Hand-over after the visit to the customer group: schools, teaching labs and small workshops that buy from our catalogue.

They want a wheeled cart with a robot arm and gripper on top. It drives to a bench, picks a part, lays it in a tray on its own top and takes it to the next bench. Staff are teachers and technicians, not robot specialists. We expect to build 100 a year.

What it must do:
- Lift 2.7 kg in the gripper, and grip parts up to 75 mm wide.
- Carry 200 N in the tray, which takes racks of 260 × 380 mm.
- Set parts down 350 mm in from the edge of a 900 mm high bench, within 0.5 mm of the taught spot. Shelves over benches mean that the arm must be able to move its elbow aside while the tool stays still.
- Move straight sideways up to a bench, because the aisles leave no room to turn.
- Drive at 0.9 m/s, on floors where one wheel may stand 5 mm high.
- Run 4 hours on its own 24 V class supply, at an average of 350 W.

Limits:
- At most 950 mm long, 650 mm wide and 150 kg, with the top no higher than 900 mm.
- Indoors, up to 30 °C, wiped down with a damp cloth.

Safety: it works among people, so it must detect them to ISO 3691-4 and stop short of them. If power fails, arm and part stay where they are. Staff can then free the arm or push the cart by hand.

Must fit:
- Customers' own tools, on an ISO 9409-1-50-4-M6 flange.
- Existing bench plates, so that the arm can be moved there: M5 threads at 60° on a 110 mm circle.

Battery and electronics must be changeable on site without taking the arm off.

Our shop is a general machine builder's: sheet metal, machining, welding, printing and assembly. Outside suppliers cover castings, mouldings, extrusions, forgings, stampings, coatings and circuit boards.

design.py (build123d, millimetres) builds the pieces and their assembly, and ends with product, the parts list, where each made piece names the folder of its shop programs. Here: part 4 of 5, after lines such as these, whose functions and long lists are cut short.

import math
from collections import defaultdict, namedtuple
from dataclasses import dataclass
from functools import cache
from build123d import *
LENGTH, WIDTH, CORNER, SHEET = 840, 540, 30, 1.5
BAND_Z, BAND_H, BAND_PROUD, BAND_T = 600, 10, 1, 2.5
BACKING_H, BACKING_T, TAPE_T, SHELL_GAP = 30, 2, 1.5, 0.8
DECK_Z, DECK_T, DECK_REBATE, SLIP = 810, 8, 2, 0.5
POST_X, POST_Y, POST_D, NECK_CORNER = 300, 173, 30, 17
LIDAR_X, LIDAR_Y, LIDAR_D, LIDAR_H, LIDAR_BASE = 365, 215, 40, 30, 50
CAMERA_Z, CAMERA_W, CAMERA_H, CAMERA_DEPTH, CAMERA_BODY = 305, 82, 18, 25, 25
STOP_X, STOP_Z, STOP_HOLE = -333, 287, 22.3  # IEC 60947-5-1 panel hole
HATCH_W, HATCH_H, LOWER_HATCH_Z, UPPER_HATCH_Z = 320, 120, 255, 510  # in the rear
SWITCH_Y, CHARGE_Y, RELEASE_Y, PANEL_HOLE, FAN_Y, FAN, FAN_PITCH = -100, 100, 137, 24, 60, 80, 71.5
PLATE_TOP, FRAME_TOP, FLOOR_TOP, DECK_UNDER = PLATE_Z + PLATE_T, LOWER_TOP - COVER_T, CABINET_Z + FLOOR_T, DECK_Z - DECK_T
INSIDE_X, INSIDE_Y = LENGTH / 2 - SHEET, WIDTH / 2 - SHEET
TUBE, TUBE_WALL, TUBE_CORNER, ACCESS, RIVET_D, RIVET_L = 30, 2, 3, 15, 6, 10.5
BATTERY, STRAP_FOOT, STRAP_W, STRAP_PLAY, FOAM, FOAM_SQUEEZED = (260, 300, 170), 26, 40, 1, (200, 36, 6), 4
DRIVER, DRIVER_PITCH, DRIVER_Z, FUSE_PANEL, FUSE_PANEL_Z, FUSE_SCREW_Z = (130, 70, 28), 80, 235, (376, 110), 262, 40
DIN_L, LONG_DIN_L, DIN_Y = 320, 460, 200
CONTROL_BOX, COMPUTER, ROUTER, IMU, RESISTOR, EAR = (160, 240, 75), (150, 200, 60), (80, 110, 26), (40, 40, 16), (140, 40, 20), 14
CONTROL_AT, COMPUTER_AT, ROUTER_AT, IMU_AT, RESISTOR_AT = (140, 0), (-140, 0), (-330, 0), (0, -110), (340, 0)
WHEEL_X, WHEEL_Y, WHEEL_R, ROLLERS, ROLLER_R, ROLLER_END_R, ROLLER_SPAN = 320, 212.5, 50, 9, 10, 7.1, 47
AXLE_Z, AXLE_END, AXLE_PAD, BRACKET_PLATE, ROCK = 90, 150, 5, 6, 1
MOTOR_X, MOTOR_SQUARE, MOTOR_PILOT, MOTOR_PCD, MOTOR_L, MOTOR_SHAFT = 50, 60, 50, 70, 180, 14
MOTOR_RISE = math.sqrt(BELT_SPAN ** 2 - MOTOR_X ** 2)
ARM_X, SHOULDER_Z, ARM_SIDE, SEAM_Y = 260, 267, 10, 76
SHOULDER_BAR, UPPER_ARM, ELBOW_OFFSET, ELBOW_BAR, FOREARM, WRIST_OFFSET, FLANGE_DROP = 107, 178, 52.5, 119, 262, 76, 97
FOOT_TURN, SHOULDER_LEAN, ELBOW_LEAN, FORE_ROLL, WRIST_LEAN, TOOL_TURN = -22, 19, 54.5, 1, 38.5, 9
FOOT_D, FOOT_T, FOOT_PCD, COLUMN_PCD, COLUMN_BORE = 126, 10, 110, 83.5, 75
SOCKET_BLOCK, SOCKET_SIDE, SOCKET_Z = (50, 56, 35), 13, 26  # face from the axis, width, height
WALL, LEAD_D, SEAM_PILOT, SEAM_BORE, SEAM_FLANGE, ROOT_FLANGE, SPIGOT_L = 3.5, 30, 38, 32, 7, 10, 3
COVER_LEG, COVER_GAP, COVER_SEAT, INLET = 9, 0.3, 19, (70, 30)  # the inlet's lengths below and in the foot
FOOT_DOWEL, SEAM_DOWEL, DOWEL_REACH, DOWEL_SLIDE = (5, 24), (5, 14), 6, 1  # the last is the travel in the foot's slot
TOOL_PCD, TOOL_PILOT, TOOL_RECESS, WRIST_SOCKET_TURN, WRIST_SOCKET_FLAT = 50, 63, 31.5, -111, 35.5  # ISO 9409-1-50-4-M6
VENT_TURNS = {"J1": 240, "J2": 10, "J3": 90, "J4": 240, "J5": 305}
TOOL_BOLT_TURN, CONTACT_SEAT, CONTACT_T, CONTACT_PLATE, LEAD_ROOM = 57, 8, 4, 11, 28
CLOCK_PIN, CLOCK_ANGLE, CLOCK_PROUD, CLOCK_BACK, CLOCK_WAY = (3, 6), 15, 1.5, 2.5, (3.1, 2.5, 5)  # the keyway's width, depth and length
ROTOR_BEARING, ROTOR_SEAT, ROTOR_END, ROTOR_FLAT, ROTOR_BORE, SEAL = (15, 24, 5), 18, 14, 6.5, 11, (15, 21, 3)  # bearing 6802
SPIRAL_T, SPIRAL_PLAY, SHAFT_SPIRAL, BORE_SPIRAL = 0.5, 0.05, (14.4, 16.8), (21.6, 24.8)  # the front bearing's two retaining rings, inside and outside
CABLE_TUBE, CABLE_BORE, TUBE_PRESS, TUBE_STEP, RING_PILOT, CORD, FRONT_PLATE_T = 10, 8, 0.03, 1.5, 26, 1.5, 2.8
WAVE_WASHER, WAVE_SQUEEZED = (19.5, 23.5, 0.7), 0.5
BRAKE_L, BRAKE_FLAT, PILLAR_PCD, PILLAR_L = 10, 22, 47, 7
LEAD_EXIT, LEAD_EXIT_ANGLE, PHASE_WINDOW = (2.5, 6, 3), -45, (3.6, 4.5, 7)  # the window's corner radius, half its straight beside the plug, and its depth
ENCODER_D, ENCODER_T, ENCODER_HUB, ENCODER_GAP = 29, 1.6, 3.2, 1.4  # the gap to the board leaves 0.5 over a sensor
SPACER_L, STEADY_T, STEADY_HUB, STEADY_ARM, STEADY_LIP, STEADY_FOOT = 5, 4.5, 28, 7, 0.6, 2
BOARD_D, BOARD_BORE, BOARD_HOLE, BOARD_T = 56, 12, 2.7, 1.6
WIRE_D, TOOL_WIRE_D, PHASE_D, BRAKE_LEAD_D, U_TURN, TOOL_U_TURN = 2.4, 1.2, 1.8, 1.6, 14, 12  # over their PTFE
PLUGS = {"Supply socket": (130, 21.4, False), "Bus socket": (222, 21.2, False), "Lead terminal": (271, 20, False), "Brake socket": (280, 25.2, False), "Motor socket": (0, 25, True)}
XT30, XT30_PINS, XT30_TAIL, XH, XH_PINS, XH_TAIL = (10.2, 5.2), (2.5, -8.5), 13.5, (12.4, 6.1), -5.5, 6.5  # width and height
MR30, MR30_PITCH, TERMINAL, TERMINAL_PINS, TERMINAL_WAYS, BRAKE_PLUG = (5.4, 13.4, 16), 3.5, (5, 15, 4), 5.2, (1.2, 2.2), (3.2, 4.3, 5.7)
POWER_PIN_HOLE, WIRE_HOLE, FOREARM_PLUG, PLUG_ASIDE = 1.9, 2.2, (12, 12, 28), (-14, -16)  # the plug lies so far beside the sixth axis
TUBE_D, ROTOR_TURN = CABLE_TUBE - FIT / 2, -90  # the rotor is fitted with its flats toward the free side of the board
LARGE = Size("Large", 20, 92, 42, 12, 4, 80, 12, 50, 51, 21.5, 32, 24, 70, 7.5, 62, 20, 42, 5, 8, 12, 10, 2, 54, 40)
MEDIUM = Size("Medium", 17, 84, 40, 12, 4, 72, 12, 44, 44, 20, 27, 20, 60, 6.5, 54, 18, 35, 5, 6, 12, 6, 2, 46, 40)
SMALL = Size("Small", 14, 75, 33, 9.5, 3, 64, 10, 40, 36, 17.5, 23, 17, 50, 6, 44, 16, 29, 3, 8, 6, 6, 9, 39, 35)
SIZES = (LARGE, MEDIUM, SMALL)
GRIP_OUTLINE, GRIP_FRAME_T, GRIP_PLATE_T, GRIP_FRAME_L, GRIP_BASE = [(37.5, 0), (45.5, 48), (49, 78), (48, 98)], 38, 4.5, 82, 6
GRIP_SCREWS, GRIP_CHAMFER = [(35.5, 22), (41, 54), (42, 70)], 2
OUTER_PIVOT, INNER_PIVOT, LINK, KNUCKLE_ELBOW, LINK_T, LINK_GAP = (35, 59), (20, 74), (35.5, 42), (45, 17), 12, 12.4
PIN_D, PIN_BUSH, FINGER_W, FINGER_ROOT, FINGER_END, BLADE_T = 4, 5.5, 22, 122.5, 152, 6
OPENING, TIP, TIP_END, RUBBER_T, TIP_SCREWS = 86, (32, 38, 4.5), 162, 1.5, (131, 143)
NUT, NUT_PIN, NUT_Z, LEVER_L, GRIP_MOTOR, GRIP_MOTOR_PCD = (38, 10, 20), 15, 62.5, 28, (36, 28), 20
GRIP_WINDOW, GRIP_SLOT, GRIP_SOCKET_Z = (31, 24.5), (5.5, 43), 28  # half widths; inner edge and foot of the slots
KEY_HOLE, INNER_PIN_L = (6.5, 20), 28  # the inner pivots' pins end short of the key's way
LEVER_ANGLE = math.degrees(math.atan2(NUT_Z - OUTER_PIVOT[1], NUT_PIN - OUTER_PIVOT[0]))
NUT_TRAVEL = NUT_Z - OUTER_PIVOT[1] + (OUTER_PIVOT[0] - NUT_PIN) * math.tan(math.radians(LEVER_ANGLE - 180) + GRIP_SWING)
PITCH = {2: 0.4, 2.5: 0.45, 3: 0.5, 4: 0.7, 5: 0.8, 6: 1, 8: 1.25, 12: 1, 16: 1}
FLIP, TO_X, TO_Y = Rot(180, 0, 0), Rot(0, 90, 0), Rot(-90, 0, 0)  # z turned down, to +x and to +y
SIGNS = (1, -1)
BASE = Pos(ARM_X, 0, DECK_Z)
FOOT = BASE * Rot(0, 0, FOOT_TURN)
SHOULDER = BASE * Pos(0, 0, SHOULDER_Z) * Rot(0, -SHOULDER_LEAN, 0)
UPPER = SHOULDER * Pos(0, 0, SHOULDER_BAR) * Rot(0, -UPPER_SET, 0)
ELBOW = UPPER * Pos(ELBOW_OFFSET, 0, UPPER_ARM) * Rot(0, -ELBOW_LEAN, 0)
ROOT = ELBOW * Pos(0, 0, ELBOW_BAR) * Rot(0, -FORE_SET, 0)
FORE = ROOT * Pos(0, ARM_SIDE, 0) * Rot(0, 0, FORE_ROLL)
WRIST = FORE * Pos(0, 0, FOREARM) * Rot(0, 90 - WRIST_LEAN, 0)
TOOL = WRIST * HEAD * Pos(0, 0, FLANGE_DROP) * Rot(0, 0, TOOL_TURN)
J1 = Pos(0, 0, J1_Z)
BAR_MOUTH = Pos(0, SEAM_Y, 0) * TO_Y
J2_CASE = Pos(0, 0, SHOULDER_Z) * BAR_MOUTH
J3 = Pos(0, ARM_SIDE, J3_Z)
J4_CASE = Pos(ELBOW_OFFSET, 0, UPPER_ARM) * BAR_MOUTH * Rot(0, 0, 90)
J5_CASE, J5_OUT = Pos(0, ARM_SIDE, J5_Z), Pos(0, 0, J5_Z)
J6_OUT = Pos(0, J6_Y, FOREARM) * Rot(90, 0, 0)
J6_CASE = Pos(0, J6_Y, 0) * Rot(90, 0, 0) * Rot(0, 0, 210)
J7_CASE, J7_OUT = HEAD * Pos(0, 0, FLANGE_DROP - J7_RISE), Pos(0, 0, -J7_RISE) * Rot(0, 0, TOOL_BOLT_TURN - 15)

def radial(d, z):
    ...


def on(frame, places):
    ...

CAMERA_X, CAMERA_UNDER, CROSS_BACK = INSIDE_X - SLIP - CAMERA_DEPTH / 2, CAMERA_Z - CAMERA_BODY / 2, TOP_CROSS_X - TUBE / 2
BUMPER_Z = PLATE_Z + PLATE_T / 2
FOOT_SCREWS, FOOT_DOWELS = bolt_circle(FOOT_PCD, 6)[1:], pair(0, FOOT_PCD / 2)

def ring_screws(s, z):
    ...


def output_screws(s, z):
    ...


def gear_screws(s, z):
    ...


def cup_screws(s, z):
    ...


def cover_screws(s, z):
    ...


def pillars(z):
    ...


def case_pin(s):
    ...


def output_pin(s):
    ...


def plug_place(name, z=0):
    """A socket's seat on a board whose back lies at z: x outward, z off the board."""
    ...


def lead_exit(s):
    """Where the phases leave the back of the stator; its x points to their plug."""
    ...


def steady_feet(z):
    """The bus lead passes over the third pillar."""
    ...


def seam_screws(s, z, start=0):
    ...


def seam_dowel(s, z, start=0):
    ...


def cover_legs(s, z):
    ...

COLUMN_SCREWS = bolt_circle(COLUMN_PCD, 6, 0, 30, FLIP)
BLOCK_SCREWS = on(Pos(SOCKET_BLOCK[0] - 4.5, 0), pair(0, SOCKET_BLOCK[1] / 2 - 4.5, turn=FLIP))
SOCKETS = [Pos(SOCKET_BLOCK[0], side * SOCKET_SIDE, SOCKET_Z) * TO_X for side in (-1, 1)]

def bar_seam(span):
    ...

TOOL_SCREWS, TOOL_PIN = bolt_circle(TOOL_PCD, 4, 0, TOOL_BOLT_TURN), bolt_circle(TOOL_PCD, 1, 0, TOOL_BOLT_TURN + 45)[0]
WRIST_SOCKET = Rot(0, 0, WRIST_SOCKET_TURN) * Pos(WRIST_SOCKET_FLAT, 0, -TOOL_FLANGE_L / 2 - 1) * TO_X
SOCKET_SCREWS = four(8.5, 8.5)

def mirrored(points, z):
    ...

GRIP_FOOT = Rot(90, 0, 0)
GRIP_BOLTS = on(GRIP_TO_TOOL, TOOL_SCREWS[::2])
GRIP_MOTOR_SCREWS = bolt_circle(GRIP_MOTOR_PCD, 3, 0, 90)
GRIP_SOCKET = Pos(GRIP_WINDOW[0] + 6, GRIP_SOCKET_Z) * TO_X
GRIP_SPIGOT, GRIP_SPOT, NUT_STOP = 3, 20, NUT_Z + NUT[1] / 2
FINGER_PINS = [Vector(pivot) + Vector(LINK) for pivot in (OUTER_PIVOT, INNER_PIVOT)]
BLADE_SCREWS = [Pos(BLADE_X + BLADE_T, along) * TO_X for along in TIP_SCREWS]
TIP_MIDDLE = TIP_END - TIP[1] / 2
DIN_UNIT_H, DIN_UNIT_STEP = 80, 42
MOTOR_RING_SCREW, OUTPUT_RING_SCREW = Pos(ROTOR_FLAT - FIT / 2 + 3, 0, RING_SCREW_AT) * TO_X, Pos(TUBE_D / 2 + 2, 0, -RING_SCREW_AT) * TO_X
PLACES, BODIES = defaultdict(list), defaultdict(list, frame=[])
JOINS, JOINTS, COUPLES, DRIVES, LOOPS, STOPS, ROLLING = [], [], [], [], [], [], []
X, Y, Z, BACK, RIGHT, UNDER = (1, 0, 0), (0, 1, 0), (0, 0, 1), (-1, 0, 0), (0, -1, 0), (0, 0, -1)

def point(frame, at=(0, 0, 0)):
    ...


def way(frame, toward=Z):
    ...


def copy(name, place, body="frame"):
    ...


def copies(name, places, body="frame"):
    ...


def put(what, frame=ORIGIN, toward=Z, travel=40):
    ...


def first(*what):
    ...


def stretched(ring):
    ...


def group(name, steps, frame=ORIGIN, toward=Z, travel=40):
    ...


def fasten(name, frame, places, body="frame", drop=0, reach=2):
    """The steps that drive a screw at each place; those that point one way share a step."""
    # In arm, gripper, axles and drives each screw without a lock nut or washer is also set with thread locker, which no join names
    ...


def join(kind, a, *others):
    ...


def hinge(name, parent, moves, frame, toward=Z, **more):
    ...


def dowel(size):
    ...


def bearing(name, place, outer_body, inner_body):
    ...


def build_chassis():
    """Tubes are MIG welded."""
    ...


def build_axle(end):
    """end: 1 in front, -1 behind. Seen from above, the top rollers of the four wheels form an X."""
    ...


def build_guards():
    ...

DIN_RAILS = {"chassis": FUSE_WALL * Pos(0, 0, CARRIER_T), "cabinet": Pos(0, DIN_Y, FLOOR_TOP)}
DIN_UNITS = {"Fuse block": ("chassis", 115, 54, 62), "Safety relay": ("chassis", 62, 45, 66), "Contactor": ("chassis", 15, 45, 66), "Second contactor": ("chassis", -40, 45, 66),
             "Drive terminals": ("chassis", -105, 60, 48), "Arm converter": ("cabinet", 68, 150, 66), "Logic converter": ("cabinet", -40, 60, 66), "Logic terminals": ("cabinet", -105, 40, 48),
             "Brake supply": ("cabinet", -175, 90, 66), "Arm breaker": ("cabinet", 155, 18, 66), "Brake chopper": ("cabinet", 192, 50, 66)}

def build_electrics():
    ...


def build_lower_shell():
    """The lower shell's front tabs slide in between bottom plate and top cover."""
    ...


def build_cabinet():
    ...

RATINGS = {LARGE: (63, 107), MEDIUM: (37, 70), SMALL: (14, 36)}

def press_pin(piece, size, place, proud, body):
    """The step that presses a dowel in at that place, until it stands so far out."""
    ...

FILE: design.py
def build_cartridge(name, s, case, out, fixed, turning):
    """The steps that build one joint on the bench. case and out: its frame on the housing's link and on the output's. Only stator and magnets are bonded, each in its own piece."""
    rotor, size, spindle = f"{name} rotor", s.name, case * Rot(0, 0, ROTOR_TURN)
    housing, spline, stator, motor_housing = (copy(f"{size} {piece}", case, fixed) for piece in ("housing", "circular spline", "stator", "motor housing"))
    races = [copy(f"{size} outer race", case, fixed), copy(f"{size} inner race", out, turning)]
    cup, tube = copy(f"{size} flexspline", out, turning), copy(f"{size} cable tube", out, turning)
    shaft, wave, magnets = (copy(f"{size} {piece}", spindle, rotor) for piece in ("rotor shaft", "wave generator", "rotor"))
    front, seal = copy(f"{size} front plate", case, fixed), copy("Lip seal", case * Pos(0, 0, s.gear_back - SEAL[2]), fixed)
    bearings = [bearing("Rotor bearing", case * Pos(0, 0, z - ROTOR_BEARING[2]), fixed, rotor) for z in (s.front_bearing, s.rear_bearing)]
    spirals = [copy("Retaining ring 24", case * Pos(0, 0, s.front_bearing - ROTOR_BEARING[2] - SPIRAL_T), fixed), copy("Retaining ring 15", case * Pos(0, 0, s.front_bearing), rotor)]
    washer = copy("Wave washer", case * Pos(0, 0, s.rear_bearing - ROTOR_BEARING[2] - WAVE_SQUEEZED), fixed)
    clip = copy("Circlip 14", case * Pos(0, 0, s.gear_front), rotor)
    brake = [copy(f"{size} brake", case * Pos(0, 0, s.cover_back), fixed), copy(f"{size} brake disc", spindle * Pos(0, 0, s.cover_back), rotor)]
    shaft_end, tube_end = spindle * Pos(0, 0, s.motor_poles), out * Pos(0, 0, s.board_back - ENCODER_GAP)
    fast, slow = copy("Motor encoder ring", shaft_end, rotor), copy("Output encoder ring", tube_end, turning)
    board = copy("Joint board", case * Pos(0, 0, s.board_back + BOARD_T) * FLIP, fixed)
    sockets = [copy(piece, case * plug_place(piece, s.board_back), fixed) for piece in PLUGS]
    steady, tube_bearing = copy("Tube steady", case * Pos(0, 0, s.steady_back), fixed), bearing("Tube bearing", case * Pos(0, 0, s.steady_back + STEADY_LIP), fixed, turning)
    flange = copy("Tool flange", TOOL, turning) if name == "J7" else copy(f"{size} output flange", out, turning)
    join("glue", motor_housing, stator)
    join("glue", shaft, magnets)
    join("press", flange, tube)
    join("press", shaft, bearings[0][1], bearings[1][1])
    join("press", front, seal, bearings[0][0])
    join("press", steady, tube_bearing[0])
    join("solder", board, *sockets)
    hinge(rotor, fixed, rotor, case)
    COUPLES.append({"follows": rotor, "drive": name, "ratio": 100 if name == "J4" else -100, "between": [wave, cup], "unit": True})
    DRIVES.append({"joint": name, "by": [stator, magnets], "rated": RATINGS[s][0], "peak": RATINGS[s][1], "speed": 180, "brake": True})
    # The front bearing is pressed onto the shaft by its inner ring, through the bore of the seal, which goes in after it
    shaft_steps = [first(shaft), put(magnets, case), put(bearings[1], case, UNDER, 25), *group(f"{name} front plate", [first(front), put(bearings[0], case, UNDER, 10), put(spirals[0], case, UNDER, 3)], case),
                   put(spirals[1], case, travel=16), put(seal, case, travel=16), put(wave, case, travel=12), put(clip, case, travel=5)]
    flange_steps = [first(flange), put(tube, out, UNDER, 10)] + ([] if name == "J7" else [press_pin(flange, CLOCK_PIN, out * output_pin(s), CLOCK_PROUD, turning)])
    # The flexspline's screws are class 12.9: they hold 41 N m in the small joint
    steps = [first(housing), press_pin(housing, CLOCK_PIN, case * case_pin(s), CLOCK_PROUD, fixed), put(spline, case, UNDER, 15),
             *group(f"{name} output", [first(*races), put(cup, out, UNDER), *fasten(f"Cap screw M{s.boss_screw}x{s.ring_w - 2}", out, cup_screws(s, s.ring_back - 1), turning)], case),
             *fasten("Cap screw M3x12" if s is SMALL else "Cap screw M3x16", case, ring_screws(s, s.lip - 0.5), fixed, 3.2),
             *group(f"{name} shaft", shaft_steps, case, UNDER, 20), *fasten("Cap screw M3x16", case, gear_screws(s, s.gear_back - FRONT_PLATE_T), fixed),
             *group(f"{name} motor housing", [first(motor_housing), put(washer, case), put(stator, case)], case, UNDER, 50),
             *fasten(f"Cap screw M2.5x{s.tie}", case, cover_screws(s, s.cover_back), fixed), put(brake, case, UNDER, 18),
             put(copies("Pillar", on(case, pillars(s.brake_back)), fixed), case, UNDER, 18), put(fast, case, UNDER, 10),
             # The motor is plugged in from the side while the board is still loose, before the tube passes through it; the brake is plugged in on its back
             *group(f"{name} board", [first(board), put(sockets[:-1], case, UNDER, 5), put(sockets[-1], case, travel=5)], case, UNDER, 18),
             *fasten("Cap screw M2.5x6", case, pillars(s.board_back)[1:2], fixed), put(copies("Spacer", on(case, steady_feet(s.board_back)), fixed), case, UNDER, 8),
             # Each ring is slid onto a 0.5 feeler that lies on its sensor, and then locked
             *fasten("Set screw M2x3", shaft_end, [MOTOR_RING_SCREW], rotor),
             *group(f"{name} flange", flange_steps, out, travel=110), *fasten(f"Cap screw M{s.radial}x{12 if s.radial == 4 else 10}", out, output_screws(s, s.dish), turning),
             *group(f"{name} output ring", [first(slow), *fasten("Set screw M2x2", tube_end, [OUTPUT_RING_SCREW], turning)], case, UNDER, 10),
             # The steady finds its place on the ring's hub before its screws are tightened
             *group(f"{name} steady", [first(steady), put(tube_bearing, case, travel=6)], case, UNDER, 8), *fasten("Cap screw M2.5x5", case, steady_feet(s.steady_back + STEADY_T - STEADY_FOOT), fixed),
             stretched(copy(f"{size} O-ring", case * Pos(0, 0, s.cord_z), fixed))]
    return {"group": name, "steps": steps}


def case_screws(s, case, body, outside=None, skip=0):
    return fasten(f"Countersunk screw M{s.radial}x10", case, radial(outside or s.collar, s.screw_z)[skip:], body, reach=2 + 60 * skip)


def flange_screws(s, out, body):
    return fasten(f"Countersunk screw M{s.radial}x10", out, radial(s.sleeve, -s.lap / 2), body)


def seal_band(name, s, place, body):
    """It grips the rim of the cartridge that went in last."""
    band = copy(name, place * Pos(0, 0, -0.5), body)
    join("press", band, f"{s.name} housing-{len(PLACES[f'{s.name} housing'])}")  # it holds by its stretch
    return stretched(band)


ARM = {"J1": (LARGE, FOOT * J1, BASE * J1, (-360, 360), -FOOT_TURN),
       "J2": (LARGE, BASE * J2_CASE, SHOULDER * BAR_MOUTH, (-118, 120), -SHOULDER_LEAN),
       "J3": (MEDIUM, UPPER * J3, UPPER * J3, (-360, 360), 0),
       "J4": (MEDIUM, UPPER * J4_CASE, ELBOW * BAR_MOUTH, (-11, 225), 195),
       "J5": (MEDIUM, ROOT * J5_CASE, FORE * J5_OUT, (-360, 360), FORE_ROLL),
       "J6": (SMALL, WRIST * J6_CASE, FORE * J6_OUT, (-97, 180), -WRIST_LEAN),
       "J7": (SMALL, WRIST * J7_CASE, TOOL * J7_OUT, (-360, 360), TOOL_TURN)}
LINKS = ["frame", *(f"link {k}" for k in range(1, 8))]
FOREARM_PLUG_AT = FORE * Pos(PLUG_ASIDE[0], -60, FOREARM + PLUG_ASIDE[1])


def build_bar(name, s, frame, span, root_name, root_frame, body):
    """The fixed seam between a bar and its root, and the cover over it."""
    seam, piece = frame * bar_seam(span), copy(root_name, root_frame, body)
    return [*group(root_name.lower(), [first(piece), press_pin(piece, SEAM_DOWEL, seam * seam_dowel(s, 0)[0], DOWEL_REACH, body)], frame, RIGHT, 10),
            *fasten("Cap screw M5x16", seam, seam_screws(s, SEAM_FLANGE), body, reach=25),
            put(copy(f"{name} cover", frame, body), frame, Y), *fasten("Cap screw M3x25", seam, cover_legs(s, SEAM_FLANGE + COVER_SEAT), body, reach=15)]


def build_arm():
    foot = [first(copy("Foot flange", FOOT)), put(copy("Foot inlet", FOOT), toward=UNDER), put(copy("Panel nut", FOOT * Pos(0, 0, FOOT_T + 2)), travel=25),
            put(copy("Foot column", FOOT)), *fasten("Countersunk screw M4x20", FOOT, COLUMN_SCREWS), put(copy("Socket block", FOOT)),
            *fasten("Countersunk screw M3x16", FOOT, BLOCK_SCREWS), put([copy("Power socket", FOOT * SOCKETS[0]), copy("Signal socket", FOOT * SOCKETS[1])], FOOT, X, 10)]
    steps = [*group("foot", foot, travel=INLET[0] + 10), *fasten("Cap screw M5x25", FOOT * Pos(0, 0, FOOT_T), FOOT_SCREWS, drop=5.2)]
    carried = {"J1": ("Turret", BASE, "Base band"), "J2": ("Shoulder bar", SHOULDER, "Shoulder band"), "J3": ("Upper arm", UPPER, "Upper arm band"),
               "J4": ("Elbow bar", ELBOW, "Elbow band"), "J5": ("Forearm", FORE, "Elbow band")}
    for k, (name, (s, case, out, limits, pose)) in enumerate(ARM.items()):
        before, after = LINKS[k:k + 2]
        hinge(name, before, after, case, UNDER if name in ("J4", "J6") else Z, range=[v - pose for v in limits])
        if name in carried:
            piece, frame, band = carried[name]
            link = copy(piece, frame, after)
            steps += [build_cartridge(name, s, case, out, before, after), put(f"@{name}", case, travel=105), *case_screws(s, case, before),
                      put(link, out, travel=15), *flange_screws(s, out, after), seal_band(band, s, case * Rot(0, 0, VENT_TURNS[name]), before)]
        if name == "J2":
            steps += build_bar("Shoulder", s, SHOULDER, SHOULDER_BAR, "Upper arm root", UPPER, after)
        if name == "J4":
            steps += build_bar("Elbow", s, ELBOW, ELBOW_BAR, "Forearm root", ROOT, after)
        if name == "J6":
            steps += [{"put": [copy("Forearm plug", FOREARM_PLUG_AT, before)], "path": [way(FORE, (-PLUG_ASIDE[0], 0, -PLUG_ASIDE[1])), way(FORE, (0, 60, 0))]},
                      build_cartridge(name, s, case, out, after, before), put("@J6", out, UNDER, 15), *flange_screws(s, out, before), seal_band("Wrist band", s, case, after),
                      put(copy("Wrist", WRIST, after), case, UNDER, 80), *case_screws(s, case, after, s.d, 1)]
        if name == "J7":
            socket, contacts = TOOL * WRIST_SOCKET, copy("Tool contacts", TOOL * Pos(0, 0, -CONTACT_SEAT), after)
            join("press", "Tool flange-1", contacts)
            steps += [build_cartridge(name, s, case, out, before, after), put("@J7", case, travel=90), *case_screws(s, case, before),
                      seal_band("Head band", s, case * Pos(0, 0, s.lip), before), put(copy("Wrist socket", socket, after), socket, travel=15),
                      *fasten("Cap screw M2x6", socket * Pos(0, 0, 2), SOCKET_SCREWS, after), put(contacts, TOOL, travel=10)]
    return steps


# ---------------------------------------------------------------- gripper
GRIP, GRIP_SHUT = TOOL * Plane.YZ.location, round(NUT_TRAVEL, 2)


def bushed(name, place, body):
    """A knuckle or inner link with a bush in each eye, which is reamed once it is pressed in."""
    link = copy(name, place, body)
    bushes = copies("Link bush", on(place, [Pos(0, 0, -LINK_T / 2), Pos(*LINK, -LINK_T / 2)]), body)
    join("press", link, *bushes)
    return link, {"group": body, "steps": [first(link), put(bushes, place, travel=15)]}


def pin_in(piece, frame, at, length, body, start=None):
    pins = copies(dowel((PIN_D, length)), [frame * Pos(*spot, start or -length / 2) for spot in at], body)
    join("press", piece, *pins)
    return put(pins, frame, UNDER, length + 4)

def build_gripper():
    """It is built and tried on the bench. Its contacts meet those of the flange as it is bolted on."""
    hand, seat = LINKS[-1], TOOL * Pos(0, 0, GRIP_BASE) * Rot(0, 0, 90)
    frame, nut = copy("Gripper frame", GRIP, hand), copy("Gripper nut", TOOL * Pos(0, 0, NUT_Z) * Rot(0, 0, 90), "gripper nut")
    motor = [copy("Gripper motor", seat, hand), copy("Lead screw", seat, "lead screw")]
    drive = [first(*motor), put(nut, TOOL), pin_in(nut, GRIP, [(side * NUT_PIN, NUT_Z) for side in SIGNS], NUT[2], "gripper nut")]
    contacts, pin = copy("Gripper contacts", TOOL, hand), copy("Diamond pin", TOOL * TOOL_PIN * FLIP, hand)
    join("press", frame, pin)
    join("glue", frame, contacts)
    steps = [first(frame), put(pin, TOOL, UNDER, 14), *group("gripper drive", drive, GRIP),
             *fasten("Countersunk screw M3x14", GRIP * GRIP_FOOT * Pos(0, 0, GRIP_SPIGOT), GRIP_MOTOR_SCREWS, hand), put(contacts, TOOL, UNDER, 6),
             put(copy("Gripper socket", GRIP * GRIP_SOCKET, hand), GRIP, X, 10)]
    JOINTS.append({"name": "grip", "type": "slide", "on": hand, "moves": "gripper nut", "at": point(TOOL, (0, 0, NUT_Z)), "axis": way(TOOL, UNDER), "range": [0, GRIP_SHUT]})
    hinge("lead screw", hand, "lead screw", TOOL)
    COUPLES.append({"follows": "lead screw", "drive": "grip", "ratio": 360 / PITCH[6], "between": [motor[1], nut]})
    DRIVES.append({"joint": "grip", "by": motor, "rated": 180, "peak": 360, "speed": 33})  # 0.1 N m on the lead screw, at an efficiency of 0.3
    STOPS.extend([{"joint": "grip", "at": 0, "between": [nut, frame]}, {"joint": "grip", "at": GRIP_SHUT, "between": ["Finger pad-1", "Finger pad-2"]}])
    for side, half in (("far", GRIP), ("near", GRIP * Rot(0, 180, 0))):
        knuckle, inner, finger = f"{side} knuckle", f"{side} inner link", f"{side} finger"
        blade, tip_place = copy("Finger", half, finger), half * Plane((OPENING / 2 + RUBBER_T, TIP_MIDDLE, 0), UNDER, X).location
        tip, pad = copy("Finger tip", tip_place, finger), copy("Finger pad", tip_place * Pos(0, 0, -RUBBER_T), finger)
        join("glue", tip, pad)
        steps += [bushed("Knuckle", half * Pos(OUTER_PIVOT), knuckle)[1], put(f"@{knuckle}", half * Rot(0, 0, LEVER_ANGLE), BACK, 45),
                  bushed("Inner link", half * Pos(INNER_PIVOT), inner)[1], put(f"@{inner}", half, Y),
                  pin_in(frame, half, [OUTER_PIVOT], GRIP_FRAME_T - 2, hand), pin_in(frame, half, [INNER_PIVOT], INNER_PIN_L, hand, 1 - GRIP_FRAME_T / 2),
                  *group(finger, [first(blade), put(tip, half, BACK, 10), *fasten("Countersunk screw M3x10", half, BLADE_SCREWS, finger), put(pad, half, BACK, 5)], half, Y),
                  pin_in(blade, half, [(p.X, p.Y) for p in FINGER_PINS], FINGER_W, finger)]
        hinge(knuckle, hand, knuckle, half * Pos(OUTER_PIVOT))
        hinge(inner, hand, inner, half * Pos(INNER_PIVOT))
        hinge(finger, knuckle, finger, half * Pos(FINGER_PINS[0]))
        LOOPS.extend([{"between": [inner, finger], "at": point(half, FINGER_PINS[1]), "axis": way(half)},
                      {"type": "slot", "between": [knuckle, "gripper nut"], "at": point(half, (NUT_PIN, NUT_Z)), "axis": way(half), "along": way(half * Rot(0, 0, LEVER_ANGLE), X)}])
    steps = group("gripper", steps, TOOL)
    for face in (GRIP, GRIP * Rot(0, 180, 0)):
        place, bolt = face * Pos(0, 0, GRIP_FRAME_T / 2), copy("Cap screw M6x12", face * Pos(0, GRIP_BASE) * GRIP_BOLTS[0], hand)
        steps += [{"put": [bolt], "path": [way(face, (0, 13, 0)), way(face, (0, 0, 20))]},  # the plate then keeps it captive
                  put(copy("Gripper plate", place, hand), place), *fasten("Countersunk screw M3x10", place, mirrored(GRIP_SCREWS, GRIP_PLATE_T), hand)]
    return steps


def build():
    return [*build_chassis(), *build_axle(1), *build_axle(-1), *build_guards(), *build_electrics(), *build_lower_shell(), *build_cabinet(), *build_arm(), *build_gripper()]


# ================================================================ cables, all
RED_LEAD, BLACK_LEAD, GREY_LEAD, BLUE_LEAD = "red rubber", "black rubber", "grey rubber", "blue rubber"
DRIVER_XS, DRIVER_FACE = [(k - 1.5) * DRIVER_PITCH for k in range(4)], DRIVER[2] - POST_Y - TUBE / 2


def cable(d, finish, *corners):
    """A cable through corners, each a point of the frame or (body, point), with bends of a little over three diameters."""
    bodies, points = zip(*[(c[0], Vector(c[1])) if isinstance(c[0], str) else ("frame", Vector(c)) for c in corners])
    legs = [(b - a).normalized() for a, b in zip(points, points[1:])]
    through = [(bodies[0], points[0], legs[0])]
    for body, corner, before, after in zip(bodies[1:], points[1:], legs, legs[1:]):
        reach = 3.15 * d * math.tan(math.radians(before.get_angle(after)) / 2)
        through += [(body, corner - before * reach, before)] + [(body, corner + after * reach, after)] * (reach > 0.1)
    through.append((bodies[-1], points[-1], legs[-1]))
    return {"d": d, "finish": finish, "through": [[body, [round(v, 2) for v in at], [round(v, 3) for v in toward]] for body, at, toward in through]}


def twin(*corners):
    """A red and a black wire side by side."""
    points = [Vector(corner) for corner in corners]
    shifts = [Vector(0.9, 0.9, 0.9)] * len(points)
    for end, leg in ((0, points[1] - points[0]), (-1, points[-2] - points[-1])):
        shifts[end] = shifts[end] - leg * shifts[end].dot(leg) / leg.length ** 2
    return [cable(1.6, finish, *[tuple(at + shift * side) for at, shift in zip(points, shifts)]) for side, finish in zip(SIGNS, (RED_LEAD, BLACK_LEAD))]


def terminal(name, across, depth, out):
    """A terminal of a unit on a DIN rail, and the corner so far beyond it; out is negative on the unit's lower side."""
    rail, along = DIN_UNITS[name][:2]
    edge = math.copysign(DIN_UNIT_H / 2, out)
    return [point(DIN_RAILS[rail], (along + across, y, depth)) for y in (edge, edge + out)]


def jumper(d, finish, start, end, *between):
    return cable(d, finish, *start, *between, *end[::-1])


def riser(k, low, high):
    """The k-th of the nine ways through the grommet in the cabinet's floor; thin leads take a way further out, between two of them."""
    at = Vector(23 if k % 1 else 16, 0).rotate(Axis.Z, 40 * k)
    return [(at.X, at.Y, low), (at.X, at.Y, high)]


def to_inlet(d, y):
    """A lead from the arm's control box to the plug under the arm's foot."""
    return cable(d, GREY_LEAD, (CONTROL_AT[0] + CONTROL_BOX[0] / 2, y, FLOOR_TOP + 50), (ARM_X, y, FLOOR_TOP + 50), (ARM_X, y, DECK_Z - INLET[0]))


def supply_cables():
    rear, top, low, lane = 40 - LENGTH / 2, PLATE_TOP + SHEET + BATTERY[2] + 10, FUSE_PANEL_Z - DIN_UNIT_H / 2 - 26, FLOOR_TOP + 25
    plus, minus = ([(-90, y, top), (-90, y, 340)] for y in (-100, 100))
    resistor = RESISTOR_AT[0] + 12
    switch = [[(rear, SWITCH_Y + k, LOWER_HATCH_Z + k), (rear + 60 - 3 * k, SWITCH_Y + k, LOWER_HATCH_Z + k)] for k in (-4, 4)]
    return [jumper(7, RED_LEAD, plus, terminal("Fuse block", 18, 12, 38)),
            jumper(7, RED_LEAD, terminal("Fuse block", 18, 25, -26), switch[0], (-308, SWITCH_Y - 4, low)),
            jumper(7, RED_LEAD, switch[1], terminal("Contactor", 0, 30, 38), (-332, SWITCH_Y + 4, 340)),
            jumper(7, RED_LEAD, terminal("Contactor", 0, 20, -26), terminal("Second contactor", 0, 20, -26)),
            jumper(7, RED_LEAD, terminal("Second contactor", 0, 34, 26), terminal("Drive terminals", 20, 34, 26)),
            jumper(7, BLACK_LEAD, minus, terminal("Drive terminals", -18, 34, 38)),
            jumper(7, GREY_LEAD, [(rear, CHARGE_Y, LOWER_HATCH_Z), (-320, CHARGE_Y, LOWER_HATCH_Z)], terminal("Fuse block", 0, 34, -26), (-320, CHARGE_Y, low)),
            jumper(4, RED_LEAD, terminal("Contactor", 14, 37, 15), terminal("Fuse block", -18, 37, 15)),
            jumper(4, BLACK_LEAD, terminal("Drive terminals", 20, 9, -20), terminal("Fuse block", -18, 9, -20)),
            jumper(8, GREY_LEAD, terminal("Drive terminals", 2, 34, 46), terminal("Arm converter", -55, 25, -60), *riser(2, 348, lane)),
            jumper(5, GREY_LEAD, terminal("Fuse block", -4, 12, 30), terminal("Logic converter", 15, 25, -60), *riser(3, 332, lane)),
            jumper(5, GREY_LEAD, terminal("Logic converter", -15, 36, 17), terminal("Logic terminals", 0, 36, 17)),
            jumper(6, GREY_LEAD, terminal("Arm converter", 40, 25, 20), terminal("Arm breaker", 0, 25, 20)),
            jumper(6, GREY_LEAD, terminal("Arm breaker", 0, 25, -20), terminal("Brake chopper", 3, 25, -20)),
            cable(8, GREY_LEAD, *terminal("Brake chopper", 16, 10, CONTROL_BOX[1] / 2 + DIN_UNIT_H / 2 - DIN_Y)),
            cable(5, RED_LEAD, *terminal("Brake chopper", 16, 34, -20), (resistor, 140, FLOOR_TOP + 12), (resistor, RESISTOR[0] / 2, FLOOR_TOP + 12)),
            to_inlet(8, -2.6)]


def to_box(k, low, y, z):
    """Up through the cabinet's floor to the arm's control box."""
    box = CONTROL_AT[0] - CONTROL_BOX[0] / 2
    return [*riser(k, low, z), (box - 18, y, z), (box, y, z)]


def brake_cables():
    """The brake supply keeps the arm's logic alive. It reaches the arm's brake coils through a contact of each contactor in turn."""
    over, box = FLOOR_TOP + 68, CONTROL_AT[0] - CONTROL_BOX[0] / 2
    return [jumper(5, GREY_LEAD, terminal("Logic converter", 15, 25, 18), terminal("Brake supply", 30, 25, 18)),
            cable(4, GREY_LEAD, *terminal("Brake supply", 30, 30, -32), (-145, 128, over), (30, 128, over), (30, 100, over), (box, 100, over)),
            jumper(3, RED_LEAD, terminal("Brake supply", -10, 30, -20), terminal("Contactor", -14, 12, 51), (-185, 140, over + 15), *riser(5.5, over + 15, 353)),
            jumper(3, RED_LEAD, terminal("Contactor", -14, 33, -13), terminal("Second contactor", 14, 33, -13)),
            cable(3, RED_LEAD, *terminal("Second contactor", -14, 12, 51), *to_box(4.5, 353, 24, FLOOR_TOP + 46))]


def release_cables():
    """The release switch's four leads: from the brake supply, to the wheel drivers, to the arm's control box, and from its break contacts to the safety relay."""
    rear, over = 40 - LENGTH / 2, FLOOR_TOP + 76
    feed, wheels, arm = ([(rear, y, LOWER_HATCH_Z), (rear + 30, y, LOWER_HATCH_Z), (rear + 30, y, 195), (-175, y, 195)] for y in (RELEASE_Y, RELEASE_Y - 7, RELEASE_Y + 7))
    driver = (DRIVER_XS[0] - DRIVER[1] / 2, DRIVER_FACE - 12, 270)
    return [jumper(4, GREY_LEAD, feed, terminal("Brake supply", 10, 30, -20), (-145, 110, 235), (0, 0, 235), (0, 0, over), (-165, 140, over)),
            cable(4, GREY_LEAD, *wheels, (-175, 60, 270), (-175, *driver[1:]), driver),
            cable(4, GREY_LEAD, *arm, (-145, 125, 235), *to_box(1.5, 235, 36, FLOOR_TOP + 58)),
            jumper(3, "yellow rubber", [(rear, RELEASE_Y, LOWER_HATCH_Z + 7), (-340, RELEASE_Y, LOWER_HATCH_Z + 7)], terminal("Safety relay", -16, 27, 22), (-310, -46, 324))]


def lidar_way(end, shift, under):
    """From the front (1) or rear (-1) lidar, down beside the top rail."""
    return [(end * x, -end * (LIDAR_Y + shift), z) for x, z in ((LIDAR_X - LIDAR_BASE / 2, 342), (310, 342), (275, under))]


def stop_cables():
    """Buttons, edges and both lidars' field outputs go to the safety relay; its undelayed outputs to the wheel drivers, its delayed ones to the contactors."""
    button, driver = (STOP_X + 15, 25 - WIDTH / 2, STOP_Z), (DRIVER_XS[0] - DRIVER[1] / 2, DRIVER_FACE - 12, 250)
    front, rear = ([(end * LENGTH / 2, 0, BUMPER_Z), (end * (LENGTH / 2 - 10), 0, BUMPER_Z)] for end in SIGNS)
    return [jumper(5, "yellow rubber", [button, (-292, button[1], STOP_Z)], terminal("Safety relay", 0, 28, 24), (-292, -110, 326)),
            jumper(5, "yellow rubber", [(button[0], -button[1], STOP_Z), (-292, -button[1], STOP_Z)], terminal("Safety relay", -8, 17, 24), (-292, -54, STOP_Z), (-292, -54, 326)),
            jumper(2.4, "yellow rubber", front, terminal("Safety relay", 6, 21, -34), (410, 0, 226), (-145, -20, 226), (-185, -50, 188)),
            jumper(2.4, "yellow rubber", rear, terminal("Safety relay", -6, 21, -34), (-410, 0, 188)),
            jumper(3, "yellow rubber", lidar_way(1, 0, 307), terminal("Safety relay", 16, 36, 10), (-300, -LIDAR_Y, 307), (-300, -78, 312)),
            jumper(3, "yellow rubber", lidar_way(-1, 0, 307), terminal("Safety relay", -16, 36, 10), (-285, 175, 307), (-300, -46, 312)),
            cable(4, "yellow rubber", *terminal("Safety relay", 17, 15, -28), (-195, -100, 194), (-178, -145, 194), (-174, *driver[1:]), driver),
            jumper(3, BLUE_LEAD, terminal("Fuse block", -18, 33, -13), terminal("Safety relay", 14, 33, -13)),
            jumper(3, BLUE_LEAD, terminal("Safety relay", -10, 33, -13), terminal("Contactor", 16, 33, -13)),
            jumper(3, BLUE_LEAD, terminal("Safety relay", -6, 18, 12), terminal("Second contactor", 16, 18, 12))]


def wheel_cables():
    """Each driver has its supply lead and, below that, the lead to its gearmotor."""
    def driver(k, z, y):
        return [(DRIVER_XS[k], DRIVER_FACE, z), (DRIVER_XS[k], y, z)]

    axis, end, inner, outer = WHEEL_R + MOTOR_RISE, AXLE_END - MOTOR_L, WHEEL_X - MOTOR_X, WHEEL_X + MOTOR_X
    top, turning = axis + MOTOR_SQUARE / 2, "rear axle"
    motors = [[*driver(0, 240, -125), (-170, -125, 240), (-170, -75, 135), (turning, (MOTOR_SQUARE / 2 - outer, -75, 135))],
              [*driver(1, 252, -125), (-158, -115, 252), (-158, -60, axis), (turning, (-inner, -60, axis)), (turning, (-inner, end, axis))],
              [*driver(2, 240, -110), (inner, -end / 2, 240), (inner, -end / 2, top)], [*driver(3, 252, -125), (outer, end / 2, 252), (outer, end / 2, top)]]
    cables = [cable(7, "orange rubber", *corners) for corners in motors]
    cables += [jumper(6, GREY_LEAD, terminal("Drive terminals", 21 - 14 * k, 12, 24), driver(k, 280, -115), (-175, 84 + 14 * k, 326)) for k in range(4)]
    return cables + [cable(4, BLUE_LEAD, *[(x + side * DRIVER[1] / 2, DRIVER_FACE - 12, 270) for x, side in zip(DRIVER_XS[k:k + 2], SIGNS)]) for k in range(3)]


def cabinet_cables():
    box, computer, router = CONTROL_AT[0] - CONTROL_BOX[0] / 2, COMPUTER_AT[0] + COMPUTER[0] / 2, ROUTER_AT[0] + ROUTER[0] / 2
    socket_z, router_z, over, fan_x = FLOOR_TOP + 35, FLOOR_TOP + 12, FLOOR_TOP + 95, SHEET + 25 - LENGTH / 2
    last_driver = (DRIVER_XS[-1] + DRIVER[1] / 2, DRIVER_FACE - 12, 290)

    def to_computer(k, y):
        return [*riser(k, 340, socket_z), (computer + 22, y, socket_z), (computer, y, socket_z)]

    def to_router(y):
        return [(router + 40, y, over), (router + 40, y, router_z), (router, y, router_z)]

    cables = [cable(5, GREY_LEAD, *terminal("Logic terminals", -10, 12, COMPUTER[1] / 2 + DIN_UNIT_H / 2 - DIN_Y)),
              cable(4, GREY_LEAD, *terminal("Logic terminals", -14, 24, -30), (ROUTER_AT[0], 130, router_z), (ROUTER_AT[0], ROUTER[1] / 2, router_z)),
              *twin(*terminal("Logic terminals", -4, 35, -20), (-109, 140, over + 15), (fan_x + 60, FAN_Y + 36, over + 15), (fan_x + 20, FAN_Y + 36, 540), (fan_x, FAN_Y + 36, 540)),
              *twin(*[(fan_x - 12, side * (FAN_Y - FAN / 2), 540) for side in SIGNS]),
              *twin(*terminal("Logic terminals", 6, 35, -20), (-99, 140, BAND_Z + 5), (-300, 0, BAND_Z + 5), (2 * BACKING_T + TAPE_T - INSIDE_X, 0, BAND_Z + 5)),
              cable(4, BLUE_LEAD, last_driver, (172, *last_driver[1:]), (172, -120, last_driver[2]), *to_computer(7, -55)),
              cable(3, BLUE_LEAD, *terminal("Safety relay", 6, 9, 24), (-175, -68, 326), *to_computer(5, -10)),
              cable(4, BLACK_LEAD, (CAMERA_X, CAMERA_W / 2 + 4, CAMERA_Z), (CAMERA_X, 70, CAMERA_Z), (150, 70, CAMERA_Z), *to_computer(1, 40)),
              cable(3, BLACK_LEAD, (0, IMU_AT[1] + IMU[1] / 2, FLOOR_TOP + 8), (0, -75, FLOOR_TOP + 8), (computer, -75, FLOOR_TOP + 8)),
              cable(5, BLUE_LEAD, (computer - COMPUTER[0], -40, router_z), (router, -40, router_z)),
              cable(5, BLUE_LEAD, (box, 60, socket_z), (box - 30, 60, socket_z), (box - 30, 60, over), *to_router(40))]
    for way, cross, ways, y in ((1, 235, (8, 0), -20), (-1, 163, (6, 4), 0)):
        data, power = (lidar_way(way, shift, under) + [(way * cross, -way * side, under) for side in (LIDAR_Y + shift, 120)] for shift, under in ((-12, 321), (12, 314)))
        cables += [cable(5, BLUE_LEAD, *data, *riser(ways[0], 335, over), *to_router(y)),
                   jumper(3, GREY_LEAD, power, terminal("Logic terminals", 14, 14 + 5 * way, -25), *riser(ways[1], 335, FLOOR_TOP + 14 + 5 * way), (-40, 112, FLOOR_TOP + 14 + 5 * way))]
    return cables


def inside(k, frame, *points):
    """Corners in the k-th link."""
    return [(LINKS[k], Vector(point(frame, at))) for at in points]


def coil(k, frame, r, angles, heights):
    """Slack that is laid in a turn about the frame's z, between two angles and two heights."""
    count = round(abs(angles[1] - angles[0]) / 60)
    turns, zs = ([a + (b - a) * i / count for i in range(count + 1)] for a, b in (angles, heights))
    return inside(k, frame, *[Vector(r, 0, z).rotate(Axis.Z, turn) for turn, z in zip(turns, zs)])


def loom(starts, route, ends, d=WIRE_D):
    """Plus, bus and minus. Each has its own corners at both ends; along the route they lie in a triangle, which twists evenly from the one end to the other."""
    points = [at for _, at in route]
    legs = [(b - a).normalized() for a, b in zip(points, points[1:])]
    turns = list(zip(legs[:1] + legs, legs + legs[-1:]))
    sides = [(starts[0][-1][1] - starts[2][-1][1]).cross(legs[0]).normalized()]
    for before, after in turns:
        sides.append(sides[-1] - (before + after) * sides[-1].dot(after) / (1 + before.dot(after)))
    wanted = (ends[0][0][1] - ends[2][0][1]).cross(legs[-1])
    twist = math.degrees(math.atan2(sides[-1].cross(wanted).dot(legs[-1]), sides[-1].dot(wanted)))
    wires = []
    for start, end, lay, finish in zip(starts, ends, (120, 0, -120), (RED_LEAD, BLUE_LEAD, BLACK_LEAD)):
        shifts = [side.rotate(Axis((0, 0, 0), before), lay + twist * k / len(legs)) * 0.66 * d for k, (side, (before, _)) in enumerate(zip(sides, turns))]
        corners = [(body, at + shift - before * shift.dot(after) / (1 + before.dot(after))) for (body, at), shift, (before, after) in zip(route, shifts, turns)]
        wires.append(cable(d, finish, *start, *corners[1:-1], *end))
    return wires


def on_board(name, socket=None):
    """The number of the link that holds a joint's board, and the frame of one of its sockets or of its back."""
    s, case = ARM[name][:2]
    return int(name[1]) - (name != "J6"), case * (plug_place(socket, s.board_back) if socket else Pos(0, 0, s.board_back) * FLIP)


def pigtail(name, pins=(TERMINAL_PINS, 0, -TERMINAL_PINS), over=U_TURN):
    """The wires that a cartridge is built with: their corners on the board's terminal, and their route through its tube."""
    (k, terminal_place), (s, case, *_), axis = on_board(name, "Lead terminal"), ARM[name], -PLUGS["Lead terminal"][1]
    return ([inside(k, terminal_place, (0, y, TERMINAL[2]), (0, y, over)) for y in pins],
            inside(k, terminal_place, (0, 0, over), (axis, 0, over), (axis, 0, -2)) + inside(k + (-1 if name == "J6" else 1), case, (0, 0, s.dish)))


def bus_way(name):
    """From a board's bus socket, over its supply socket."""
    return inside(*on_board(name, "Bus socket"), (0, XH_TAIL, 3.3), (0, XH_TAIL + 4.5, 3.3)) + inside(*on_board(name, "Supply socket"), (1, -10, 7.5), (0, XT30_TAIL - 2, 7.5))


def plugged(name):
    """The last corners of the route to a board, and each wire's own corners to its socket."""
    seat, high = on_board(name, "Supply socket"), XT30[1] / 2
    plus, minus = (inside(*seat, (side * XT30_PINS[0], XT30_TAIL, high)) for side in (-1, 1))
    return inside(*seat, (0, XT30_TAIL + 7, high + 0.8), (0, XT30_TAIL, high + 0.8)), [plus, bus_way(name)[::-1], minus]


def row(k, frame, z, pitch=3.5):
    """Three wires side by side on the end of a plug."""
    return [inside(k, frame, (0, side * pitch, z)) for side in (1, 0, -1)]


def arm_cables():
    """Each cartridge's pigtail runs to the next board in a loose turn. That turn takes up the joint's twist, and is long enough to plug the next cartridge in before it enters its link."""
    def through_bar(k, frame, span, root_frame, drop):
        return inside(k, frame, (0, 82, 0)) + coil(k, frame * TO_Y, 24, (-120, -360), (88, 99)) + inside(k, frame, (0, 99, span / 2)) + inside(k, root_frame, (4, 99, -5), (7, 58, drop))

    ways = {"J1": inside(1, BASE, (0, 0, 176)) + coil(1, BASE * Pos(0, -8), 25, (-60, 300), (180, 212)),
            "J2": through_bar(2, SHOULDER, SHOULDER_BAR, UPPER, -7),
            "J3": inside(3, UPPER * J3, (0, 0, 6)) + coil(3, UPPER * J3 * Pos(0, -6), 23, (-60, 240), (9, 27)) + inside(3, UPPER, (6, -22, 152)),
            "J4": through_bar(4, ELBOW, ELBOW_BAR, ROOT, -11)}
    tail, ends = plugged("J1")
    cables = loom(row(0, FOOT, INLET[1]), inside(0, FOOT, (0, 0, INLET[1]), (0, 0, 41)) + coil(0, FOOT, 32, (170, 410), (36, 52)) + tail, ends)
    for (name, slack), onward in zip(ways.items(), list(ARM)[1:]):
        (starts, tube), (tail, ends) = pigtail(name), plugged(onward)
        cables += loom(starts, tube + slack + tail, ends)
    to_plug = {"J5": inside(5, FORE * J5_OUT, (0, 0, 6)) + coil(5, FORE * J5_OUT * Pos(0, -4), 22, (-120, 180), (9, 30)) + inside(5, FORE, (-8, -55, 165)),
               "J6": inside(5, FORE, (0, -56, FOREARM), (19, -58, FOREARM + 4), (12, -60, FOREARM + 22))}
    for (name, slack), end in zip(to_plug.items(), (-1, 1)):
        (starts, tube), face = pigtail(name), end * FOREARM_PLUG[2] / 2
        cables += loom(starts, tube + slack + inside(5, FOREARM_PLUG_AT, (0, 0, face + end * 20), (0, 0, face)), row(5, FOREARM_PLUG_AT, face))
    return cables + wrist_cables() + foot_cables() + [lead for name in ARM for lead in motor_leads(name)]


def wrist_cables():
    """A two-core lead and a bus lead from the sixth board to the seventh; thin wires from its fused way to the tool."""
    supply = [inside(*on_board(name, "Supply socket"), (0, XT30_TAIL, XT30[1] / 2), (0, XT30_TAIL + 6, XT30[1] / 2)) for name in ("J6", "J7")]
    slack = [(-2, 50, -40), (-18, 36, -42), (-12, 17, -42), (10, 18, -42), (16, 30, -54)]
    starts, tube = pigtail("J7", (TERMINAL_WAYS[1], 0, -TERMINAL_PINS), TOOL_U_TURN)
    flange, socket = TOOL * Rot(0, 0, WRIST_SOCKET_TURN), WRIST_SOCKET.position.Z
    room = inside(7, flange, (0, 0, -25)) + coil(7, flange, 11.5, (40, 280), (-22, -16))
    contacts = flange * Pos(8, -5)
    return [jumper(3, GREY_LEAD, *supply, *inside(6, WRIST, *slack)),
            jumper(WIRE_D, BLUE_LEAD, bus_way("J6"), bus_way("J7"), *inside(6, WRIST * Pos(2, 2.5, -4), *slack[:-2], (17.5, 14.5, -43), (20, 26, -56))),
            *loom(starts, tube + room + inside(7, contacts, (0, 0, -13.5), (0, 0, -CONTACT_SEAT)), row(7, contacts, -CONTACT_SEAT, 1.6), TOOL_WIRE_D),
            cable(WIRE_D, GREY_LEAD, *inside(7, TOOL * WRIST_SOCKET, (0, 0, -12)), *inside(7, TOOL, (0, 0, socket), (0, 0, -CONTACT_SEAT))),
            cable(3, GREY_LEAD, *inside(7, TOOL, (0, 0, 0), (0, 0, GRIP_BASE))),
            cable(3, GREY_LEAD, *inside(7, GRIP, (GRIP_MOTOR[0] / 2, GRIP_SOCKET_Z), (GRIP_WINDOW[0], GRIP_SOCKET_Z)))]


def foot_cables():
    """The foot's two sockets are the control box's outlet and its inputs. Their lead and their ways in the inlet are their own, apart from the arm rail and the joints' bus."""
    return [to_inlet(5, 4.2), *[cable(5, GREY_LEAD, point(FOOT * place, (0, 0, -4)), point(FOOT, (35, side * SOCKET_SIDE, SOCKET_Z)),
                                      point(FOOT, Vector(PANEL_HOLE / 2, 0, SOCKET_Z).rotate(Axis.Z, side * 25))) for place, side in zip(SOCKETS, (-1, 1))]]


def motor_leads(name):
    """Three phases, which lie in the motor housing's window and let their plug be drawn out or pushed in; and the brake's lead, round the board's rim."""
    (s, case, *_), (k, socket) = ARM[name], on_board(name, "Motor socket")
    floor, lie = s.case_back + 2, PHASE_D / 2 + 0.2
    phases = [cable(PHASE_D, "orange rubber", *inside(k, case * lead_exit(s), (LEAD_EXIT[0] / 2, side * (LEAD_EXIT[1] - PHASE_D) / 2, -lie)),
                    *inside(k, case, (PLUGS["Motor socket"][1], side * MR30_PITCH, floor - lie)), *inside(k, socket, (0, side * MR30_PITCH, MR30[2]))) for side in (-1, 0, 1)]
    angle, over, rim, middle = PLUGS["Brake socket"][0], BRAKE_PLUG[2] + 5.1, BOARD_D / 2 + 1.2, s.brake_back + BRAKE_L / 2
    return [*phases, cable(BRAKE_LEAD_D, GREY_LEAD, *inside(*on_board(name, "Brake socket"), (0, 0, BRAKE_PLUG[2]), (0, 0, over)),
                           *inside(k, case * Rot(0, 0, angle - 21), (rim, 0, s.board_back - over), (rim, 0, middle)), *inside(k, case * Rot(0, 0, angle - 31), (s.brake_d / 2, 0, middle)))]


def harness():
    return supply_cables() + brake_cables() + release_cables() + stop_cables() + wheel_cables() + cabinet_cables() + arm_cables()


# ================================================================ what the pieces are
ALU, ALU_SHEET, CAST, STEEL, STEEL_SHEET = "aluminium 6061-T6", "aluminium 5052-H32", "aluminium A356", "mild steel S235", "steel DC01"
WHITE, GREY, DARK, PALE_BLUE, BLACK, ANODISED, ZINC = "#f6f6f4 paint", "#d1d3d0 paint", "#4a4a48 paint", "#c9cfe8 paint", "#202022 plastic", "aluminium", "zinc steel"
MADE = {
    (ALU, DARK): ["Bottom plate", "Cabinet floor"],
    (ALU, "#a9a9a5 paint"): ["Deck"],
    (ALU, WHITE): ["Foot column", "Socket block", "Gripper frame", "Gripper plate"],
    (ALU, ANODISED): ["Pivot cheek", "Bearing block", "Bearing spacer", "Shaft spacer", "Wheel hub", "Tube steady", "Backing plate", "Deck bearer", "Foot flange", "Tool flange", "Knuckle", "Inner link", "Finger", "Finger tip",
                      *[f"{s.name} {piece}" for s in SIZES for piece in ("housing", "output flange", "front plate", "motor housing", "cable tube")]],
    ("aluminium 6063-T6", ANODISED): ["Cabinet post", "Cabinet rail"],
    (ALU_SHEET, ANODISED): ["Driver plate", "Fuse panel", "Lidar bracket"],
    (ALU_SHEET, "#c6c7c2 paint"): ["Tray", "Top cover"],
    (CAST, WHITE): ["Turret", "Shoulder bar", "Upper arm root", "Upper arm", "Forearm", "Wrist"],
    (CAST, PALE_BLUE): ["Elbow bar", "Forearm root"],
    ("PA12", WHITE): ["Shoulder cover"],
    ("PA12", PALE_BLUE): ["Elbow cover"],
    (STEEL, DARK): ["Cross sill", "Side sill", "Outrigger", "Upright", "Top rail", "Top cross", "Front axle", "Axle shim", "Rear axle", "Axle boss"],
    ("structural steel S355", DARK): ["Drive bracket"],
    (STEEL, ZINC): ["Neck post"],
    (STEEL_SHEET, DARK): ["Wheel guard"],
    (STEEL_SHEET, ZINC): ["Battery tray", "Battery strap", "Camera bracket"],
    ("alloy steel 42CrMo4", "#8a7c6c paint"): ["Right wheel plate", "Left wheel plate"],
    (STEEL_SHEET, WHITE): ["Lower shell", "Rear shell", "Chassis hatch", "Battery door", "Shell tab", "Shell bracket"],
    (STEEL, WHITE): ["Hatch strip", "Door strip"],
    (STEEL_SHEET, GREY): ["Lower cabinet shell", "Upper cabinet shell", "Cabinet hatch", "Cabinet door", "Neck wall"],
    ("steel C45", "blackened steel"): ["Pivot pin", *[f"{s.name} rotor shaft" for s in SIZES]],
    ("alloy steel 42CrMo4", "blackened steel"): ["Wheel shaft", "Roller axle"],
    ("phosphor bronze", "bronze"): ["Gripper nut"],
    ("acrylic", "#0a12e6 plastic"): ["Light band"],
    ("acrylic", "white plastic"): ["Band backing"],
    ("rubber NR", "black rubber"): ["Axle pad"],
    ("foam", "black rubber"): ["Battery pad"],
    ("silicone", "#e6e6e2 plastic"): ["Finger pad"],
    ("silicone", "#f6f6f4 plastic"): ["Base band", "Upper arm band", "Wrist band"],
    ("silicone", "#dadce4 plastic"): ["Shoulder band", "Elbow band", "Head band"],
    ("FR4", "green plastic"): ["Joint board"],
}
SAME_SHAPE = {"Base band": "Shoulder band", "Upper arm band": "Elbow band"}


def bought(name, finish, grams, material="steel", **more):
    return {"bought": name, "finish": finish, "grams": grams, "material": material, **more}


def threads(places, d, depth, male=False, pitch=None):
    return [{"male": male, "d": d, "pitch": pitch or PITCH[d], "from": point(place), "to": point(place, (0, 0, -depth))} for place in places]

def cartridge_parts(s, watts, torque, holding, grams):
    gear, cross = f"strain wave reducer size {s.gear}, 100:1, component set", f"crossed roller bearing {s.ring_d} x {s.ring_w} with bolt holes, sealed"
    motor = f"frameless brushless motor {s.gear_d} x {s.motor_l}, 24 V {watts} W, {torque} N m at 3000 rpm"
    brake = f"spring-applied brake {s.brake_d}, 24 V 8 W, {holding} N m"
    parts = {"circular spline": (gear, "steel"), "flexspline": (gear, "steel"), "wave generator": (gear, "steel"), "outer race": (cross, "steel"), "inner race": (cross, "steel"),
             "stator": (motor, "copper"), "rotor": (motor, "blackened steel"), "brake": (brake, "blackened steel"), "brake disc": (brake, "steel")}
    result = {f"{s.name} {piece}": bought(*what, weight) for (piece, what), weight in zip(parts.items(), grams)}
    result[f"{s.name} inner race"]["threads"] = threads(output_screws(s, s.lip), s.radial, 9) + threads(cup_screws(s, s.ring_back + 2), s.boss_screw, s.ring_w - 3.5)
    return result | {f"{s.name} O-ring": {"bought": f"ORING {s.seat - 1.6 * CORD:g}x{CORD}", "material": "rubber NBR"}}
